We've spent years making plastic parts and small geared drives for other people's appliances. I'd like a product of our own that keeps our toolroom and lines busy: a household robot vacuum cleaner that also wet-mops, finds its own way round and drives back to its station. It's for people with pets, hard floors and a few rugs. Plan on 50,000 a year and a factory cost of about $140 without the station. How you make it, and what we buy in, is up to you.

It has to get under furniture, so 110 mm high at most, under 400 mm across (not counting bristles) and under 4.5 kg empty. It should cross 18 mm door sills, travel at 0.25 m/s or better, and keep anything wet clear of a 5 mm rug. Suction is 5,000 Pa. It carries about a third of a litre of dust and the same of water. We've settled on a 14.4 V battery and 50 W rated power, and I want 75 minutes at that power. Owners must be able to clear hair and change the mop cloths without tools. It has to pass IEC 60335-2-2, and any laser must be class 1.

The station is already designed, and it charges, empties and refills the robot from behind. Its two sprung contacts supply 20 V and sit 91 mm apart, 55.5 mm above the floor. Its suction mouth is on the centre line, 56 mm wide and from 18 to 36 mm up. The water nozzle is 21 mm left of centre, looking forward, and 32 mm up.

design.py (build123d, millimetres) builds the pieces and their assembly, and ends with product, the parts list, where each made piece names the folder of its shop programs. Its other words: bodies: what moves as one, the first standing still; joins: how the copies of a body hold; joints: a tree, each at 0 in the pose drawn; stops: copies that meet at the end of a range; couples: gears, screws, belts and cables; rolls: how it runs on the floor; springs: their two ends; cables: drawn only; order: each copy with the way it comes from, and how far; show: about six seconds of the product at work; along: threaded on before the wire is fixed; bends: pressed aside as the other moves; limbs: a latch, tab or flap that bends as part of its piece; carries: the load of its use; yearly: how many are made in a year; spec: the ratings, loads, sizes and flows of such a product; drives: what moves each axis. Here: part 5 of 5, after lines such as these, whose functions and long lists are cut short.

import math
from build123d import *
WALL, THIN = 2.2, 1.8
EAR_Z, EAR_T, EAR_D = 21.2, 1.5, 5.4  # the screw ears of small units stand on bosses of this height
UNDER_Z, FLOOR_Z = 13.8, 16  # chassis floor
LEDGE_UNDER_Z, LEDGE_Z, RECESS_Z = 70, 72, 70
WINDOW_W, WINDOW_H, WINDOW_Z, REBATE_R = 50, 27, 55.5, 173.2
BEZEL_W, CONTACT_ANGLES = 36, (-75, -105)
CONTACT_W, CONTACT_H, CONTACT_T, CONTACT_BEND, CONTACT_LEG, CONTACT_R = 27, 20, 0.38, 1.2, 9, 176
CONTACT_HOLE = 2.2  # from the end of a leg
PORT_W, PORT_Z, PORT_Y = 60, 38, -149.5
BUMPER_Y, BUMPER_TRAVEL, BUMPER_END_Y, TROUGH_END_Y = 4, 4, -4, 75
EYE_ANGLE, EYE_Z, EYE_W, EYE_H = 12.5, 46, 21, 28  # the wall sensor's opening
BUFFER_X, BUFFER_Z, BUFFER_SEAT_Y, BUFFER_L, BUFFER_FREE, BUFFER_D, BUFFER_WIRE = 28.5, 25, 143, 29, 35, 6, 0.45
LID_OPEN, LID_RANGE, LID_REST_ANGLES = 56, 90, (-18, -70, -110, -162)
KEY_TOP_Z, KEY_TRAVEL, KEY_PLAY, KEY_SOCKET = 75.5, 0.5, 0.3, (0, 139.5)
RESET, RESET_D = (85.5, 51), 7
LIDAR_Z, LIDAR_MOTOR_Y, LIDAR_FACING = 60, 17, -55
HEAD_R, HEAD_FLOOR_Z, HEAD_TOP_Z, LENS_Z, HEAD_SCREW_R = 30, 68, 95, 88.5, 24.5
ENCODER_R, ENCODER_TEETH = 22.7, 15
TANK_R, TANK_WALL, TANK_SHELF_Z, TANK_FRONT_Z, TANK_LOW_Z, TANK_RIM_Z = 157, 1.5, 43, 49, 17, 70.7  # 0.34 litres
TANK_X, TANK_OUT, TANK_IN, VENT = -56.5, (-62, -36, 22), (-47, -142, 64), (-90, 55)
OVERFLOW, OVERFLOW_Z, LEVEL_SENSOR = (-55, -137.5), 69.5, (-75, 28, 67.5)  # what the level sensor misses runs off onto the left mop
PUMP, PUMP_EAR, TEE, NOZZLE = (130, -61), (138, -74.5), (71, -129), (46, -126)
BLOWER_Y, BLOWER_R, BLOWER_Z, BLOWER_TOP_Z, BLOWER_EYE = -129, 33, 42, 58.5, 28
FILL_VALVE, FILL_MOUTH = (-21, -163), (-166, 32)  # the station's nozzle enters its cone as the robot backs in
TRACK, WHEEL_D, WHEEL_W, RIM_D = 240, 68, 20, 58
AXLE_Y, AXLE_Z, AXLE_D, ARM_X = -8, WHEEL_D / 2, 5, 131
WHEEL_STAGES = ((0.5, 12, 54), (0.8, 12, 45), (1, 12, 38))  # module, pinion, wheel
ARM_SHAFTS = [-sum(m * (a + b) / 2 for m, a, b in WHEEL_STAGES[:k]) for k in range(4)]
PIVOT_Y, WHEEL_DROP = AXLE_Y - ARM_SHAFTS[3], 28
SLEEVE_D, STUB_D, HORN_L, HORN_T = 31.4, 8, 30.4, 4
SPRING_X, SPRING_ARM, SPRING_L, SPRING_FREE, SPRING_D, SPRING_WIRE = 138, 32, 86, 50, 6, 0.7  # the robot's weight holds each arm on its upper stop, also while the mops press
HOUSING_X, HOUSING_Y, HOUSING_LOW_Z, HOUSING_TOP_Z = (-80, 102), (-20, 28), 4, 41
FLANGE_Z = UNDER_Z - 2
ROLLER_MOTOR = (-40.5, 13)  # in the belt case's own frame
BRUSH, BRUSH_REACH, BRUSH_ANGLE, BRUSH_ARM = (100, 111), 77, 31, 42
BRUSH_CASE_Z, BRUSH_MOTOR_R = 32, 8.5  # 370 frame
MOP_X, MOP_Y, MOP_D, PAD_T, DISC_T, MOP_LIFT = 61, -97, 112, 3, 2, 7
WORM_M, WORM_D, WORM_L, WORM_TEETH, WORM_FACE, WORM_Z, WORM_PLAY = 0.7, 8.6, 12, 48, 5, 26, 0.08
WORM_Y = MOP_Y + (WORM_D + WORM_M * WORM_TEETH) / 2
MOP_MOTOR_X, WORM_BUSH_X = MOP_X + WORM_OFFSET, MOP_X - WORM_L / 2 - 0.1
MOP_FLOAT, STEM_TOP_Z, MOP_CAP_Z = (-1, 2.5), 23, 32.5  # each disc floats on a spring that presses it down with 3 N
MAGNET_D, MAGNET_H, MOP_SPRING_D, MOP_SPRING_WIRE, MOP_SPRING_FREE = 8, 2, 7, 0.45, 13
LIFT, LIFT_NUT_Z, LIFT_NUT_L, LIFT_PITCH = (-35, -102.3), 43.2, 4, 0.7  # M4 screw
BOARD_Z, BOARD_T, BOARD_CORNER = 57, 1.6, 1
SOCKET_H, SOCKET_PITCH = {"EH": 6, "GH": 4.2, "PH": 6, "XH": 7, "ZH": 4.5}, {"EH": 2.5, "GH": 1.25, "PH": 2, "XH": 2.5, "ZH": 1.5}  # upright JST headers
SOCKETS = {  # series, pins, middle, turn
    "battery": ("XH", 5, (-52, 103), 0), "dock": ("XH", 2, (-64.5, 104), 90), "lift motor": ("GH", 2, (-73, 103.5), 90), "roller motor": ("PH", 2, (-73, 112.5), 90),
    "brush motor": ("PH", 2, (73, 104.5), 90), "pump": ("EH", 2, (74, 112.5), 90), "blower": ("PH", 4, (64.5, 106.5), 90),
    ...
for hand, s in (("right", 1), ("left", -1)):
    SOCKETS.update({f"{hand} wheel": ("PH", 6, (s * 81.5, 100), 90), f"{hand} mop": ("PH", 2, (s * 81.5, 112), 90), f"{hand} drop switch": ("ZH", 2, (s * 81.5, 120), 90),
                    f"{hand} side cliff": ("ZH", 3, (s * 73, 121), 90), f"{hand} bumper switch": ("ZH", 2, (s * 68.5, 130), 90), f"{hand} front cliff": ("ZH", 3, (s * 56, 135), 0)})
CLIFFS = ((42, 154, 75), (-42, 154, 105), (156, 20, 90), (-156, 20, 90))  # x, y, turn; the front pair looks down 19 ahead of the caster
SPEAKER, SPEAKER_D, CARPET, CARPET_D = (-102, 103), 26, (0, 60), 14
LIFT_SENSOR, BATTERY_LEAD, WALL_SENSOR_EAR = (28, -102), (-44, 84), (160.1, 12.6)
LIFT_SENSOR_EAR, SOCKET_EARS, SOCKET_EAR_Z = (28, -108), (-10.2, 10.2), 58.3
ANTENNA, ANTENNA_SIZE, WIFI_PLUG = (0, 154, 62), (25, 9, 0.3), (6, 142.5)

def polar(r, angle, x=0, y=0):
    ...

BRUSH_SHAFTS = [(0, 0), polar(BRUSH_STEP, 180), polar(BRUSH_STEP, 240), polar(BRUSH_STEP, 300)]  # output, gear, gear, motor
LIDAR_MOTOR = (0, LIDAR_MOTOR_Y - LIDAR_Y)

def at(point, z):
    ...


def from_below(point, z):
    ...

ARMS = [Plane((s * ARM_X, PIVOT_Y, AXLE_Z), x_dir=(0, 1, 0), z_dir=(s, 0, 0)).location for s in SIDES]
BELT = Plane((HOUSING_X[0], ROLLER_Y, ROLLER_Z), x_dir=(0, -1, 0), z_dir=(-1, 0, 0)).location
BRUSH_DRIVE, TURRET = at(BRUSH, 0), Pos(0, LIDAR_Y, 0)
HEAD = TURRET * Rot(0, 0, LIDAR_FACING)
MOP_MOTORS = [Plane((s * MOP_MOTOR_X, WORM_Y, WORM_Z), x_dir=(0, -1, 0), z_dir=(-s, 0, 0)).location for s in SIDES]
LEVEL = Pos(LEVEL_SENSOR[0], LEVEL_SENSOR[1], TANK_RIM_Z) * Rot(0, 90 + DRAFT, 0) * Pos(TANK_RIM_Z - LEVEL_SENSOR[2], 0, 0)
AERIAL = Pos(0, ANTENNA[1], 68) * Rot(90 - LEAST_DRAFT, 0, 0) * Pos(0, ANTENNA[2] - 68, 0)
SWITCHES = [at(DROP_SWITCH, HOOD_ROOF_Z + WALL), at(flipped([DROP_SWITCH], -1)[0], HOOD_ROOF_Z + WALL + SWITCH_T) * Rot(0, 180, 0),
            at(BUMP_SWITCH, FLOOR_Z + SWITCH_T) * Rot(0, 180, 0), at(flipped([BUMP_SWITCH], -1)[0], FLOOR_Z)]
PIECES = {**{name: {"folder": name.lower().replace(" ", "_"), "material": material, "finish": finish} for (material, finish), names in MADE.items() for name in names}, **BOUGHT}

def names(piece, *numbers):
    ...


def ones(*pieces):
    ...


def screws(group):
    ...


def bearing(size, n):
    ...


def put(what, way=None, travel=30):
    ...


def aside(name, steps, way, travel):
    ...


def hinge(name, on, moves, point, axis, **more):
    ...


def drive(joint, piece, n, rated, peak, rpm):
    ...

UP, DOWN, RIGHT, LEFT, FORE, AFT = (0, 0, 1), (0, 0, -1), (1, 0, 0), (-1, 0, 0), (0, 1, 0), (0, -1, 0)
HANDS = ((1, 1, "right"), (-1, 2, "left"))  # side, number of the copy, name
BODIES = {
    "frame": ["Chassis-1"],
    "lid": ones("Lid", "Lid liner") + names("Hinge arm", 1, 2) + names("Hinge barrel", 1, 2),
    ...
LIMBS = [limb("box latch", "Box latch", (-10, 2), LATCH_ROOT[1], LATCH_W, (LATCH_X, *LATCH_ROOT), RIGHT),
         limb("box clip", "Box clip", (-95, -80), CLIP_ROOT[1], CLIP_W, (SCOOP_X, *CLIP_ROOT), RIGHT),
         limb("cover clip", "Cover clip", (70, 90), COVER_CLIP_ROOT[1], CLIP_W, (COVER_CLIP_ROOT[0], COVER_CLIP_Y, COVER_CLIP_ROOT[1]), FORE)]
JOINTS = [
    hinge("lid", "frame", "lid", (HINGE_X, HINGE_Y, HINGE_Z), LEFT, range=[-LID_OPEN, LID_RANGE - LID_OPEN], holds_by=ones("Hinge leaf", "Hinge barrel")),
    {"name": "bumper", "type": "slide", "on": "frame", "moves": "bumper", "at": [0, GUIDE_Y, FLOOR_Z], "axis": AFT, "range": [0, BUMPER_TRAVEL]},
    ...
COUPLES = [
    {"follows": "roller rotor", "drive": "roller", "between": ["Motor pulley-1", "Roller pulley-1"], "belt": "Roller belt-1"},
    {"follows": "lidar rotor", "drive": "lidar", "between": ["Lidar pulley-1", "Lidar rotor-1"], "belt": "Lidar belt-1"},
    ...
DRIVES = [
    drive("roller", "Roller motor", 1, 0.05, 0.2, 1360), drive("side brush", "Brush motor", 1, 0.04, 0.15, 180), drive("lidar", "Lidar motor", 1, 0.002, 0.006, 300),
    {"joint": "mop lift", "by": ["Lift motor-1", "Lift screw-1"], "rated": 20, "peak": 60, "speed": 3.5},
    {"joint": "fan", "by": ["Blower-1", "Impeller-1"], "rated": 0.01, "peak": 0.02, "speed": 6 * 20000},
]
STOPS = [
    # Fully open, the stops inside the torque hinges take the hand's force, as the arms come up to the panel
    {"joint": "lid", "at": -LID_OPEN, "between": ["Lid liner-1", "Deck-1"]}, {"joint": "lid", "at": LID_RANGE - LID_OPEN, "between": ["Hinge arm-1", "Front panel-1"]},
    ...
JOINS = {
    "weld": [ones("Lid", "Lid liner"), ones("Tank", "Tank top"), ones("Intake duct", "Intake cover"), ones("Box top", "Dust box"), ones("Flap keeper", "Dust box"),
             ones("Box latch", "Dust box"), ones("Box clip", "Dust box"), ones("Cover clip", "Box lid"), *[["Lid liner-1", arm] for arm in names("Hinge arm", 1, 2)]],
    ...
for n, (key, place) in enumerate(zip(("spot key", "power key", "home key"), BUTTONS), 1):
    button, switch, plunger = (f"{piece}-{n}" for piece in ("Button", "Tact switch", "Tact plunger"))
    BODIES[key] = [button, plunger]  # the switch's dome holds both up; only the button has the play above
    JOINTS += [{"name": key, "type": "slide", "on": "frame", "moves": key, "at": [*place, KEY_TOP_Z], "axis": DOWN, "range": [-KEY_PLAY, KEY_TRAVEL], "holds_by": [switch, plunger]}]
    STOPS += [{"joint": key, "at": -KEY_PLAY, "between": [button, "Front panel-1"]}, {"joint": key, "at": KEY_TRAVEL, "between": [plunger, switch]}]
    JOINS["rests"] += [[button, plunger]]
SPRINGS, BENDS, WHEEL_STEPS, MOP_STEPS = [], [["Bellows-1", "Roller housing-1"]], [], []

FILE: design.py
for s, n, hand in HANDS:
    own = lambda *pieces: [f"{piece}-{n}" for piece in pieces]
    arm, hood, case = ones(*(f"{hand.title()} {piece}" for piece in ("arm", "hood", "mop case")))
    pins, (inner_bush, outer_bush) = names("Gear pin", 2 * n - 1, 2 * n), own("Bush", "End bush")
    lower, upper = bearing("6800", 2 * n - 1), bearing("6800", 2 * n)
    train = [f"{hand} {name}" for name in ("wheel rotor", "first gear", "second gear", "wheel")]
    gears = own("Pinion", "First gear", "Second gear", "Output gear")
    out, inward = (s, 0, 0), (-s, 0, 0)
    BODIES.update({
        f"{hand} arm": [arm, *own("Arm cover", "Wheel motor"), *pins, inner_bush, outer_bush, *screws(f"arm {n}"), *screws(f"wheel motor {n}")],
        train[0]: own("Wheel motor shaft", "Pinion"), train[1]: gears[1:2], train[2]: gears[2:3], train[3]: own("Wheel", "Tyre", "Axle", "Output gear"),
        f"{hand} mop": own("Worm wheel", "Mop cap") + [lower[0], upper[0]], f"{hand} disc": own("Magnet", "Mop stem", "Mop disc", "Hook tape", "Mop pad"),
        f"{hand} worm": own("Mop motor shaft", "Worm")})
    JOINTS += [hinge(f"{hand} arm", "frame", f"{hand} arm", (s * TRACK / 2, PIVOT_Y, AXLE_Z), RIGHT, range=[0, WHEEL_DROP], lifted=True),
               *[hinge(name, f"{hand} arm", name, (s * (ARM_X + 5), PIVOT_Y + x, AXLE_Z), LEFT) for name, x in zip(train, ARM_SHAFTS)],
               hinge(f"{hand} mop", "mop unit", f"{hand} mop", (s * MOP_X, MOP_Y, WORM_Z), UP),
               {"name": f"{hand} float", "type": "slide", "on": f"{hand} mop", "moves": f"{hand} disc", "at": [s * MOP_X, MOP_Y, 17], "axis": UP, "range": list(MOP_FLOAT), "holds_by": "load"},
               hinge(f"{hand} worm", "mop unit", f"{hand} worm", (s * MOP_MOTOR_X, WORM_Y, WORM_Z), RIGHT)]
    COUPLES += [{"follows": train[k], "drive": train[k + 1], "ratio": -wheel / pinion, "between": gears[k:k + 2]} for k, (_, pinion, wheel) in reversed(list(enumerate(WHEEL_STAGES)))]
    COUPLES += [{"follows": f"{hand} mop", "drive": f"{hand} worm", "ratio": 1 / WORM_TEETH, "between": own("Worm wheel", "Worm")}]
    DRIVES += [drive(f"{hand} wheel", "Wheel motor", n, 0.2, 0.8, 85), drive(f"{hand} worm", "Mop motor", n, 0.0063, 0.02, 8600)]
    STOPS += [{"joint": f"{hand} arm", "at": end, "between": [arm, hood]} for end in (0, WHEEL_DROP)]
    STOPS += [{"joint": f"{hand} float", "at": end, "between": own(piece, "Worm wheel")} for end, piece in zip(MOP_FLOAT, ("Magnet", "Mop disc"))]
    SPRINGS += [{"copy": f"Mop spring-{n}", "from": [f"{hand} disc", [s * MOP_X, MOP_Y, STEM_TOP_Z + MAGNET_H]], "to": [f"{hand} mop", [s * MOP_X, MOP_Y, MOP_CAP_Z]]}]
    spring_y, spring_z = PIVOT_Y - HORN_T / 2, AXLE_Z + SPRING_ARM
    SPRINGS += [{"copy": f"Wheel spring-{n}", "from": [f"{hand} arm", [s * SPRING_X, spring_y, spring_z]], "to": ["frame", [s * SPRING_X, spring_y - SPRING_L, spring_z]]},
                {"copy": f"Bumper spring-{n}", "from": ["frame", [s * BUFFER_X, BUFFER_SEAT_Y, BUFFER_Z]], "to": ["bumper", [s * BUFFER_X, BUFFER_SEAT_Y + BUFFER_L, BUFFER_Z]]}]
    BENDS += [[f"Switch lever-{n}", arm], [f"Switch lever-{n + 2}", "Bumper-1"]]
    JOINS["press"] += [own("Hinge barrel", "Hinge arm"), [f"Plug-{n}", "Cover plate-1"], own("Pinion", "Wheel motor shaft"), own("Output gear", "Axle"), own("Wheel", "Axle"), own("Tyre", "Wheel"),
                       *[[pin, half] for pin in pins for half in (arm, f"Arm cover-{n}")], [inner_bush, arm], [outer_bush, f"Arm cover-{n}"],
                       [f"Lip seal-{n}", case], [lower[1], case], [upper[1], "Mop carrier-1"],
                       [lower[0], f"Worm wheel-{n}"], [upper[0], f"Worm wheel-{n}"]]
    JOINS["weld"] += [own("Mop cap", "Worm wheel")]
    JOINS["glue"] += [own("Worm", "Mop motor shaft"), [f"Switch-{n}", hood], own("Charging plate", "Bezel"), own("Mop stem", "Mop disc"), own("Hook tape", "Mop disc")]
    JOINS["glue"] += [own("Mop pad", "Hook tape")]  # hook and loop: the pad peels off
    JOINS["magnet"] += [own("Magnet", "Mop stem")]
    WHEEL_STEPS += aside(f"{hand} wheel module", [
        put(arm), put([inner_bush, *pins], out), put(own("Wheel motor", "Wheel motor shaft"), inward, 45), put(screws(f"wheel motor {n}"), out), put(gears[0], out),
        *aside(f"{hand} wheel", [put(own("Wheel")), put(own("Tyre"), out), put(own("Axle"), inward, 40)], inward, 30),
        put(gears[1], out), put(gears[3], out), put(gears[2], out),
        *aside(f"{hand} arm cover", [put(own("Arm cover")), put(outer_bush, inward)], out, 20), put(screws(f"arm {n}"), out)], UP, 80)
    WHEEL_STEPS += [put(hood, UP, 50)]
    MOP_STEPS += aside(f"{hand} mop drive", [
        put(case), put(lower, UP), put(own("Lip seal"), DOWN), put(own("Worm wheel"), UP), put(own("Magnet"), UP), put(own("Mop spring"), UP), put(own("Mop cap"), UP), put(upper, UP),
        *aside(f"{hand} mop motor", [put(own("Mop motor", "Mop motor shaft")), put(own("Worm"), inward), put(own("Worm bush"), inward)], UP, 25)], DOWN, 30)

ORDER = [
    put("Chassis-1"), put(names("Runner", 1, 2), DOWN), put(screws("runners"), UP),
    *aside("caster", [put("Caster fork-1"), put("Caster stem-1", DOWN, 45), put("Caster wheel-1", DOWN), put("Caster axle-1", RIGHT, 35)], DOWN, 50), put("Caster clip-1", LEFT, 10),
    put(names("Cliff sensor", 1, 2, 3, 4) + ones("Speaker", "Carpet sensor", "Lift sensor", "Pump", "Tee", "Wall sensor"), UP, 70),
    *[put([f"Switch-{n}", f"Switch lever-{n}"], UP, 70) for n in (3, 4)], put(ones("Lift motor", "Lift screw"), UP, 60), put(ones("Guide pin", "Battery socket", "Lift strap"), UP, 60),
    put(screws("sensors") + screws("lift strap"), UP, 60), put("Antenna-1", AFT, 10),
    *WHEEL_STEPS, put(screws("hoods"), UP, 45), *[put([f"Switch-{n}", f"Switch lever-{n}"], UP) for n in (1, 2)], put(names("Wheel spring", 1, 2), UP),
    *aside("roller unit", [
        put("Roller housing-1"),
        *aside("belt case", [put("Belt case-1"), put(bearing("6800", 5), LEFT), put(ones("Roller motor", "Roller motor shaft"), RIGHT), put(screws("roller motor"), LEFT)], LEFT, 50),
        put(screws("belt case"), LEFT), put(ones("Roller pulley", "Motor pulley"), LEFT), {"put": ["Roller belt-1"], "in_place": "wound"},
        *aside("belt cover", [put("Belt cover-1"), put(bearing("685", 1), RIGHT)], LEFT, 20), put(screws("belt cover"), LEFT)], DOWN, 55),
    *aside("brush drive", [
        put("Brush base-1"), put(names("Brush pin", 1, 2), UP), put("Brush spindle-1", UP), put("Brush gear-1", UP), put("Brush gear-2", UP), put("Felt seal-1", DOWN),
        *aside("brush motor", [put("Brush case-1"), put(ones("Brush motor", "Brush motor shaft"), UP), put(screws("brush motor"), DOWN), put("Brush pinion-1", DOWN)], UP, 25)], UP, 70),
    put(screws("brush case"), DOWN),
    *aside("tail", [put("Tail skid-1"), *aside("tail roller", [put("Tail roller-1"), put("Tail axle-1", RIGHT)], DOWN, 15)], UP, 30),
    *aside("emptying duct", [put("Emptying duct-1"), put("Fill valve-1", DOWN), put("Flap gasket-1", UP)], UP, 30), put(screws("duct"), DOWN),
    *aside("mop unit", [put("Mop carrier-1"), put(["Lift nut-1", "Bush-4"], UP), put("Bush-3", DOWN), *MOP_STEPS, put(screws("mop"), UP)], UP, 65),
    put(names("Stop washer", 1, 2), UP), put(screws("mop posts"), UP),
    *aside("cradle", [put("Cradle-1"), put("Throat gasket-1", UP), put("Bellows-1", DOWN)], UP, 60), put(screws("cradle"), DOWN),
    *aside("blower", [put(ones("Blower", "Impeller")), put("Exhaust duct-1", RIGHT, 20)], UP, 50), put(screws("blower"), UP),
    *aside("intake", [put("Intake duct-1"), put("Intake cover-1", UP), put("Outlet gasket-1", FORE)], UP, 20),
    *aside("tank", [put("Tank-1"), put("Tank top-1", UP), put("Vent membrane-1", UP), put("Relief valve-1", DOWN), put("Level sensor-1", RIGHT, 10)], UP, 65), put(screws("tank"), DOWN),
    put("Main board-1", UP), put(screws("board"), UP),
    *aside("lidar", [
        put("Lidar base-1"), put(ones("Lidar motor", "Lidar motor shaft"), DOWN), put(screws("lidar motor"), UP), put("Lidar pulley-1", UP), put(bearing("6804", 1), UP), put("Stator coil-1", UP),
        *aside("lidar head", [put("Lidar rotor-1"), put(ones("Rotor coil", "Lidar fork"), DOWN), put("Lidar optics-1", UP), put(screws("optics"), UP), put("Lidar hood-1", UP), put(screws("head"), UP)], UP, 20),
        {"put": ["Lidar belt-1"], "in_place": "wound"}], UP, 40),
    put(screws("lidar"), UP), put(names("Bumper spring", 1, 2), FORE, 40),
    *aside("rear shell", [put("Rear shell-1"), put("Window-1", AFT), put("Receiver-1", FORE),
                          *[put(f"{piece}-{n}", (*polar(1, a), 0)) for piece in ("Bezel", "Charging plate") for n, a in enumerate(CONTACT_ANGLES, 1)]], UP, 70),
    *aside("top", [
        put("Deck-1"), put("Rim trim-1", UP), put("Reset switch-1", UP), put("Reset cap-1", UP),
        *aside("button board", [put("Button board-1"), *[put([f"Tact switch-{n}", f"Tact plunger-{n}"], UP) for n in (1, 2, 3)]], UP, 15), put(screws("keys"), UP),
        put("Turret guard-1", UP, 35), put(screws("guard"), UP), put("Turret cap-1", UP),
        *aside("turret cover", [put("Cover plate-1"), put("Turret ring-1", UP)], UP, 35), put(screws("plate"), UP), put(names("Plug", 1, 2), UP),
        *aside("lid", [put("Lid liner-1"), put(names("Hinge arm", 1, 2), (0, *polar(1, 270 - LID_OPEN))), put("Lid-1", (0, *polar(1, 90 - LID_OPEN))),
                       *[put([f"Hinge leaf-{n}", f"Hinge barrel-{n}"], LEFT, 35) for n in (1, 2)]], UP, 45), put(screws("hinges"), UP),
        {"group": "front panel", "steps": [put("Front panel-1"), put(names("Button", 1, 2, 3), DOWN)]}, {"put": ["@front panel"], "path": [[0, 0, 2.3], [0, 120, 0]]},
        put(screws("panel"), DOWN)], UP, 45),
    put(screws("deck"), DOWN, 70),
    *aside("bumper", [put("Bumper-1"), put("Window-2", FORE), put("Receiver-2", AFT), put("Bumper band-1", FORE)], FORE, 190),
    put(ones("Right strip", "Left strip"), DOWN), put(screws("strip"), DOWN),
    *aside("battery", [put("Battery-1"), put("Battery pad-1", UP), put("Battery pad-2", FORE)], DOWN, 50), put("Bottom cover-1", DOWN), put(screws("bottom"), DOWN),
    {"group": "roller", "steps": [put("Roller core-1"), put("Roller sleeve-1", RIGHT, 175), put("Bristle strip-1", UP), put("Bristle strip-2", DOWN), put(bearing("685", 2), RIGHT), put("Idle cap-1", RIGHT)]},

    {"put": ["@roller"], "path": [[7.2, 0, 0], [0, 0, -50]]}, {"group": "roller guard", "steps": [put("Roller guard-1"), put("Floor lip-1", FORE, 10)]},
    {"put": ["@roller guard"], "turn": {"at": [0, HOUSING_Y[0] - 0.7, FLANGE_Z + 2.1], "axis": LEFT, "angle": 20}, "path": [[0, -2, 0], [0, 0, -40]]},
    *aside("side brush", [put("Brush hub-1"), *[put(f"Brush tuft-{k + 1}", (*polar(1, BRUSH_ANGLE + 120 * k), 0)) for k in range(3)]], DOWN, 15),
    *[step for _, n, hand in HANDS for step in aside(f"{hand} disc", [put(f"Mop disc-{n}"), put(f"Mop stem-{n}", UP), put(f"Hook tape-{n}", DOWN), put(f"Mop pad-{n}", DOWN)], DOWN, 30)],
    *aside("dust box", [
        put("Dust box-1"), put("Flap-1", DOWN), put("Flap keeper-1", DOWN), put("Box top-1", UP), put("Box latch-1", UP),
        *aside("box lid", [put("Box lid-1"), put("Cover clip-1", UP), put("Box seal-1", DOWN), *aside("filter", [put("Filter-1"), put("Filter gasket-1", UP)], UP, 25),
                           *aside("filter cover", [put("Filter cover-1"), put("Filter gasket-2", DOWN), put("Box pin-3", AFT), put("Box pin-4", FORE)], UP, 20)], UP, 25),
        put("Box pin-1", LEFT), put("Box pin-2", RIGHT), put("Box clip-1", AFT, 10)], UP, 55),
]


# ======== Wiring and hoses
POWER, MOTOR, SIGNAL, FINE, COAX, HOSE = (1.6, "red rubber"), (1.3, "black rubber"), (1, "grey rubber"), (0.8, "grey rubber"), (1.1, "black rubber"), (3.6, "white rubber")  # a ribbon counts by its thickness
BEND = 3.2  # radius, in thicknesses


def socket(name, pin=0):
    """The mouth of a keyed socket on the main board, some pitches from its middle."""
    series, _, place, turn = SOCKETS[name]
    return (*polar(pin * SOCKET_PITCH[series], turn, *place), BOARD_Z + BOARD_T + SOCKET_H[series])


def lug(place, x, y, z):
    return tuple((place * Pos(x, y, z)).position)


def plate_leg(angle):
    return (*polar(CONTACT_R - CONTACT_LEG + CONTACT_HOLE, angle), WINDOW_Z - CONTACT_H / 2)


def up_the_post(y):
    """Through the lidar's hollow post, and down again onto its fixed coil."""
    return [lug(TURRET, x, y, z) for x, z in ((-0.6, 70.5), (4.7, 70.5), (4.7, LIDAR_Z + 7))]


def run(kind, *corners, on="frame", ends_on=None):
    """A cable laid straight from corner to corner, and rounded at each; its last bend moves with the body that it ends on."""
    (d, finish), corners = kind, [Vector(c) for c in corners]
    ways = [(b - a).normalized() for a, b in zip(corners, corners[1:])]
    points = [(corners[0], ways[0])]
    for corner, before, after in zip(corners[1:], ways, ways[1:]):
        reach = BEND * d * math.tan(math.radians(before.get_angle(after)) / 2)
        points += [(corner - before * reach, before), (corner + after * reach, after)]
    points.append((corners[-1], ways[-1]))
    bodies = [on] * (len(points) - 3) + [ends_on or on] * min(3, len(points))
    return {"d": d, "finish": finish, "through": [[body, list(point), list(way)] for body, (point, way) in zip(bodies, points)]}


def lead(kind, mouth, height, *corners, ends_on=None):
    """A lead that rises from its plug to a height and then follows its corners."""
    return run(kind, mouth, (*mouth[:2], height), *corners, ends_on=ends_on)


# Rails: the pack's 14.4 V, 5 A at most, through a 6.3 A fuse and a P-channel master switch (lead "battery": two plus, thermistor, two minus); the station's 20 V,
# 1.2 A, from the plates through a diode to the MAX1873 charger ("dock"), which runs only while the controller enables it; 5 V, 1.5 A, from a TPS5430 on either;
# 3.3 V, 0.5 A, from an AMS1117. The power key turns the master switch on and the controller holds it; when it lets go, nothing draws from the pack:
# a diode behind the charger's switch blocks the way back. The station is sensed at the plates, ahead of their diode.
# At 14.4 V: wheel motors (1.6 A peak) and lift motor (0.22 A), each on a current-limited DRV8870 bridge; the wheels' leads also carry their Hall encoders. Roller (2.5 A),
# mop (1.5 A) and brush motors (0.5 A), each on an AO3400A with a flywheel diode and a shunt that shows a jam. The blower (2 A) has its own driver: supply, speed and tacho.
# At 5 V: pump and lidar motor, each on an AO3400A; the lidar head, through an AO3401A and its coils; the speaker, on a PAM8302.
# At 3.3 V, to the STM32's inputs: four cliff sensors, wall, carpet, lift and level sensors, two infrared receivers and the reset switch; to the ESP32's:
# keys, bumper switches and wheel-drop switches. Each lead bears the name of its socket. Feed and return are laid singly, with any signal cores
# bonded to them; the small sensors have one three-core ribbon each. Power crosses to the lidar's head by induction, and data by light. Plugs are left out
CABLES = [
    lead(POWER, socket("battery", -1.5), 71, (-47, 99, 71), (BATTERY_LEAD[0] - 3, BATTERY_LEAD[1], SOCKET_EAR_Z + EAR_T)),
    lead(POWER, socket("battery", 1.5), 71, (-41, 96, 71), (BATTERY_LEAD[0] + 3, BATTERY_LEAD[1], SOCKET_EAR_Z + EAR_T)),
    lead(MOTOR, socket("dock", -0.5), 70.5, (-81, 100, 71.5), (-92, 135, 57.5), (-147, 59, 64), (-152, -6, 66), (-152, -62, 54), (-100, -128, 40.5), (-40, -158, 41), (20, -158, 41), (42, -161, 38), plate_leg(CONTACT_ANGLES[0])),
    lead(MOTOR, socket("dock", 0.5), 73, (-90, 131, 62), (-148, 53, 61.5), (-152, -65, 67), (-129, -102, 24), plate_leg(CONTACT_ANGLES[1])),
    lead(MOTOR, socket("left wheel", -0.5), 69, (-90, 94, 71), (-84, 95, 36), (-101, 72, 32.5), lug(ARMS[1], 12.35, 0, -31.6), ends_on="left arm"),
    lead(MOTOR, socket("left wheel", 0.5), 69.5, (-90, 105, 74), (-89, 100, 26.5), (-100, 85, 23), lug(ARMS[1], 12.35, 0, -33.6), ends_on="left arm"),
    lead(MOTOR, socket("right wheel", -0.5), 71, (99.4, 86, 71), (99.4, 86, 34), lug(ARMS[0], 12.35, 0, -31.6), ends_on="right arm"),
    lead(MOTOR, socket("right wheel", 0.5), 67.5, (87, 98, 70.5), (97.4, 78, 34), lug(ARMS[0], 12.35, 0, -33.6), ends_on="right arm"),
    lead(MOTOR, socket("left mop", -0.5), 71.5, (-95, 127, 64.5), (-146, 58, 63), (-152, -60, 60.5), (-107, -124, 38), (-83, -140, 20.5), (-79, -122, 27), (-114, -84, 25.5), lug(MOP_MOTORS[1], 5, 0, -34.5), ends_on="mop unit"),
    lead(MOTOR, socket("left mop", 0.5), 70, (-90, 125, 68), (-150, 54, 67), (-151, -59, 48), (-108, -120, 41.5), (-79, -143, 29.5), (-74, -121, 43), (-111, -92, 30.5), lug(MOP_MOTORS[1], -5, 0, -34.5), ends_on="mop unit"),
    lead(MOTOR, socket("right mop", -0.5), 70.5, (150, 62, 67.5), (149, -40, 66.5), (120, -70, 52), (112, -80, 38), lug(MOP_MOTORS[0], 5, 0, -34.5), ends_on="mop unit"),
    lead(MOTOR, socket("right mop", 0.5), 71, (146, 67, 64), (143, -40, 68), (110, -73, 30.5), lug(MOP_MOTORS[0], -5, 0, -34.5), ends_on="mop unit"),
    lead(SIGNAL, socket("lift motor", -0.5), 74, (-93, 132, 56), (-150, 57, 63.5), (-152, -68, 28.5), (-87, -142, 38.5), (-23, -112, 34), (LIFT[0] + 5, LIFT[1] - 3.5, FLOOR_Z + 5)),
    lead(SIGNAL, socket("lift motor", 0.5), 72.5, (-87, 137, 66.5), (-159, 38, 65), (-150, -72, 37), (-111, -118, 17.5), (-98, -127, 27.5), (-85, -141, 33.5), (-17, -125, 24), (LIFT[0] + 5, LIFT[1] - 1.5, FLOOR_Z + 6)),
    lead(MOTOR, socket("roller motor", -0.5), 70, (-78, 102, 70.5), (-42, 66, 54), (-38, 62, 44), lug(BELT * at(ROLLER_MOTOR, 0) * Rot(0, 0, -18), 10.85, 0, -40.5), ends_on="brush head"),
    lead(MOTOR, socket("roller motor", 0.5), 70, (-45, 111.5, 69.5), (-44, 58, 55), lug(BELT * at(ROLLER_MOTOR, 0) * Rot(0, 0, -18), -10.85, 0, -40.5), ends_on="brush head"),
    lead(MOTOR, socket("brush motor", -0.5), 71.5, (83, 103, 71.5), (89, 104, 63.5), lug(BRUSH_DRIVE * from_below(BRUSH_SHAFTS[3], BRUSH_CASE_Z), 9.2, 0, -33.3)),
    lead(MOTOR, socket("brush motor", 0.5), 69.5, (79, 102, 69.5), (91, 102, 65), lug(BRUSH_DRIVE * from_below(BRUSH_SHAFTS[3], BRUSH_CASE_Z), -9.2, 0, -33.3)),
    lead(MOTOR, socket("blower", -0.5), 72.5, (83, 82, 54), (84, 42, 42.5), (106, -21, 49), (96, -21, 24), (22, -78, 17.5), (16.3, BLOWER_Y + 6, 36)),
    lead(MOTOR, socket("blower", 0.5), 71.5, (87, 22, 42.5), (104, 18, 59), (104, -25, 33.5), (97, -20, 21), (36, -59, 20.5), (35, -108, 26), (17, BLOWER_Y + 3.5, 36)),
    lead(SIGNAL, socket("pump", -0.5), 68.5, (85, 88, 67), (90, 88, 71), (143, 30, 71), (143, -63, 71), (150, -63, 30), (PUMP[0] + 18, PUMP[1] - 2, FLOOR_Z + 12)),
    lead(SIGNAL, socket("pump", 0.5), 72.5, (87, 104, 63.5), (125, 38, 71), (151, -59, 69), (158, -56, 37.5), (PUMP[0] + 18, PUMP[1] + 2, FLOOR_Z + 12)),
    lead(FINE, socket("lidar", -0.5), 69, (40, 100, 69), (40, 75, 54), (-0.6, 59.5, 54), *up_the_post(-0.5)),
    lead(FINE, socket("lidar", 0.5), 68, (38, 100, 68), (38, 77, 55), (-0.6, 60.5, 55), *up_the_post(0.5)),
    lead(SIGNAL, socket("lidar motor", -0.5), 68.5, (43.5, 62, 64.5), (21, 62, 44), lug(TURRET * at(LIDAR_MOTOR, LIDAR_Z - 2), -9.2, 1.25, -14)),
    lead(SIGNAL, socket("lidar motor", 0.5), 71, (41, 97, 71), (42, 43, 44), lug(TURRET * at(LIDAR_MOTOR, LIDAR_Z - 2), 9.2, 1.25, -14)),
    lead(SIGNAL, socket("left front cliff"), 67, (-51, 147, 65), (-51, 150, 41.5), (*CLIFFS[1][:2], FLOOR_Z + 13)),
    lead(SIGNAL, socket("left side cliff"), 67, (-96, 124, 67.5), (-155, 48, 65.5), (*CLIFFS[3][:2], FLOOR_Z + 13)),
    lead(SIGNAL, socket("right front cliff"), 67, (44, 151, 67), (44, 151, 43.5), (*CLIFFS[0][:2], FLOOR_Z + 13)),
    lead(SIGNAL, socket("right side cliff"), 70.5, (145, 31, 70.5), (156, 20, 58), (*CLIFFS[2][:2], FLOOR_Z + 13)),
    lead(SIGNAL, socket("left bumper switch", -0.5), 67, (-77, 133, 67), (-77, 133, 45.5), lug(SWITCHES[3], 5, -5.2, 3.2)),
    lead(SIGNAL, socket("left bumper switch", 0.5), 68.5, (-82, 132, 68.5), lug(SWITCHES[3], 0, -5.2, 3.2)),
    lead(SIGNAL, socket("left drop switch", -0.5), 67.5, (-108, 115, 65), (-127, 82, 59.5), (-106, 36, 61), lug(SWITCHES[1], -5, -6.15, 2.9)),
    lead(SIGNAL, socket("left drop switch", 0.5), 69, (-101, 116, 59.5), (-127, 78, 63), (-122, 31, 67), lug(SWITCHES[1], 0, -6.15, 2.9)),
    lead(SIGNAL, socket("right bumper switch", -0.5), 67, (77, 133, 67), (77, 133, 47), lug(SWITCHES[2], 5, -5.2, 2.6)),
    lead(SIGNAL, socket("right bumper switch", 0.5), 68.5, (82, 132, 68.5), lug(SWITCHES[2], 0, -5.2, 2.6)),
    lead(SIGNAL, socket("right drop switch", -0.5), 67.5, (117, 32, 67.5), lug(SWITCHES[0], -5, -6.15, 2.9)),
    lead(SIGNAL, socket("right drop switch", 0.5), 69, (119, 30, 69), lug(SWITCHES[0], 0, -6.15, 2.9)),
    lead(SIGNAL, socket("carpet sensor"), 66, (47, 98, 69.5), (43, 64, 61), (*CARPET, FLOOR_Z + 9)),
    lead(SIGNAL, socket("lift sensor"), 67.5, (84, 55, 52), (103, -4, 45.5), (103, -21, 21.5), (49, -54, 18), (LIFT_SENSOR[0] + 4, LIFT_SENSOR[1], FLOOR_Z + 8)),
    lead(SIGNAL, socket("level sensor"), 67.5, (-45, 75, 63.5), (-62, 47, 60.5), lug(LEVEL, 4, 9, 1.5)),
    lead(SIGNAL, socket("wall sensor"), 67, (84, 117, 65.5), (157, 47, 65.5), (*polar(160, EYE_ANGLE, 0, BUMPER_Y), EYE_Z + 11)),
    lead(SIGNAL, socket("rear receiver", -0.5), 67.5, (-98, 129, 67.5), (-152, 48, 69), (-151, -48, 39.5), (-125, -111, 44.5), (-18, -169, 38.5), (-18, -163, 50.5), (-12, -168, WINDOW_Z)),
    lead(SIGNAL, socket("rear receiver", 0.5), 73.5, (-73, 146, 56.5), (-152, 57, 61), (-159, -31, 68.5), (-134, -99, 51), (-53, -156, 63.5), (-10.5, -168, WINDOW_Z)),
    # these six leads lie in loops, so that they are plugged in before the bumper and the top go on
    lead(SIGNAL, socket("front receiver", -0.5), 66, (-43, 152, 69), (-45, 153, 51), (26, 146, 46.5), (29, 149, 53), (-25, 153, 54), (-32, 167, 54.5), (-18, BUMPER_Y + 168, WINDOW_Z), ends_on="bumper"),
    lead(SIGNAL, socket("front receiver", 0.5), 67, (-42, 153, 67), (-40, 151, 45), (27, 145, 45), (27, 151, 51), (-27, 151, 51), (-27, 165, 53), (-16.5, BUMPER_Y + 168, WINDOW_Z), ends_on="bumper"),
    lead(SIGNAL, socket("keys", -1), 67, (-55, 115, 67), (-55, 125, 66), (-12, 127, 65), (KEY_SOCKET[0] - 1.5, KEY_SOCKET[1] - 2.5, RECESS_Z - 2)),
    lead(SIGNAL, socket("keys", 1), 69, (-52, 117, 69), (-52, 123, 65), (-6, 125, 65), (KEY_SOCKET[0] + 1.5, KEY_SOCKET[1] - 2.5, RECESS_Z - 2)),
    lead(SIGNAL, socket("reset", -0.5), 67, (47, 94, 66), (47, 80, 58), (47, 8, 56), (84.6, 8, 56), (84.6, 51, 60), (RESET[0] - 0.9, RESET[1], 68)),
    lead(SIGNAL, socket("reset", 0.5), 68.5, (45, 96, 66), (45, 80, 58), (45, 6, 56), (86.4, 6, 56), (86.4, 51, 60), (RESET[0] + 0.9, RESET[1], 68)),
    run(COAX, (*WIFI_PLUG, BOARD_Z + BOARD_T + 3.2), (6, 149, 63), (-6, 150, 62), lug(AERIAL, -10, 0, ANTENNA_SIZE[2])),
    lead(SIGNAL, socket("speaker", -0.5), 66.5, (-85, 102, 66.5), (SPEAKER[0] + 5, SPEAKER[1] - 3, FLOOR_Z + 10)),
    lead(SIGNAL, socket("speaker", 0.5), 67.5, (-85, 106, 67.5), (SPEAKER[0] + 5, SPEAKER[1] + 3, FLOOR_Z + 10)),
    run(HOSE, (TANK_OUT[0] + 5, *TANK_OUT[1:]), (-41, -36, 22), (-29, -23, 21.5), (53, -23, 24), (83, -54, 24), (100, -55, 23.5), (105, -56, 25), (PUMP[0] - 22, PUMP[1] + 5, FLOOR_Z + 9)),
    run(HOSE, (PUMP[0] - 11, PUMP[1] - 14, FLOOR_Z + 11), (119, -102, 27), (95, -110, 26), (93, -129, 21.5), (TEE[0] + 8, TEE[1], FLOOR_Z + 5.5)),
    run(HOSE, (*TEE, FLOOR_Z + 13), (71, -129, 41), (46, -126, 41), (*NOZZLE, FLOOR_Z + 5)),
    run(HOSE, (TEE[0] - 8, TEE[1], FLOOR_Z + 5.5), (44, -129, 22), (37, -133, 36), (15, -147, 30.5), (3, -147, 28), (-21, -145, 30), (-46, -126, 47), (-NOZZLE[0], NOZZLE[1], FLOOR_Z + 5)),
    run(HOSE, (*FILL_VALVE, PORT_Z + 5), (-21, -163, 58), (-21, -142, 64), (TANK_IN[0] + 5, *TANK_IN[1:])),
    run(HOSE, (*OVERFLOW, TANK_SHELF_Z - 11), (*OVERFLOW, FLOOR_Z + 5)),
    # on the lidar's head: from the turning coil and the fork to the ranging module
    *[run(FINE, lug(HEAD, 6.8, y, LIDAR_Z + 7), lug(HEAD, 6.8, y, 75), on="lidar") for y in (-0.5, 0.5)],
    *[run(FINE, *[lug(HEAD, x, y, z) for x, z in ((-ENCODER_R, HEAD_FLOOR_Z + THIN), (-ENCODER_R, 75.6), (-19, 75.6))], on="lidar") for y in (-0.5, 0.5)],
]


def cleaning(forward, turns):
    return {"roll": forward, "roller": 1440 * turns, "side brush": 540 * turns, "right worm": -360 * WORM_TEETH * turns, "left worm": 360 * WORM_TEETH * turns, "lidar": 720 * turns, "fan": 2880 * turns}


product = {
    "name": "Robot vacuum cleaner with lidar and twin mop",
    "yearly": 50000,
    "pieces": PIECES,
    "bodies": BODIES,
    "joins": [[*pair, how] for how, pairs in JOINS.items() for pair in pairs],
    "joints": JOINTS,
    "limbs": LIMBS,
    "stops": STOPS,
    "couples": COUPLES,
    "drives": DRIVES,
    "springs": SPRINGS,
    "bends": BENDS,
    "cables": CABLES,
    "rolls": {"along": FORE, "wheels": [["right wheel", "Tyre-1"], ["left wheel", "Tyre-2"], ["caster wheel", "Caster wheel-1"]]},
    "carries": [{"on": ["Tank-1"], "newtons": 3.5}, {"on": ["Dust box-1"], "newtons": 3.5}],  # about a third of a litre each
    "order": ORDER,
    "show": [
        {"move": {"lid": -LID_OPEN}, "seconds": 1},
        {"move": {"power key": KEY_TRAVEL}, "seconds": 0.1},
        {"move": {"power key": 0}, "seconds": 0.1},
        {"move": cleaning(250, 1), "seconds": 2.5, "steady": True},
        {"move": {"bumper": BUMPER_TRAVEL}, "seconds": 0.2},
        {"move": {"bumper": 0, "mop lift": MOP_LIFT, "brush head": 3, "lidar": 1080}, "seconds": 0.8},
        {"move": {"roll": 0, "lidar": 1800, "roller": 2880, "side brush": 1080}, "seconds": 1.5, "steady": True},
        {"move": {"lid": 0, "mop lift": 0, "brush head": 0}, "seconds": 1},
    ],
    "spec": {"grams": 3700, "volts": 14.4, "watts": 50, "flows": [{"of": "air", "bar": 0.05, "in": [10, -12, 34], "out": [135, -98, 46], "bore": 6}]},
}
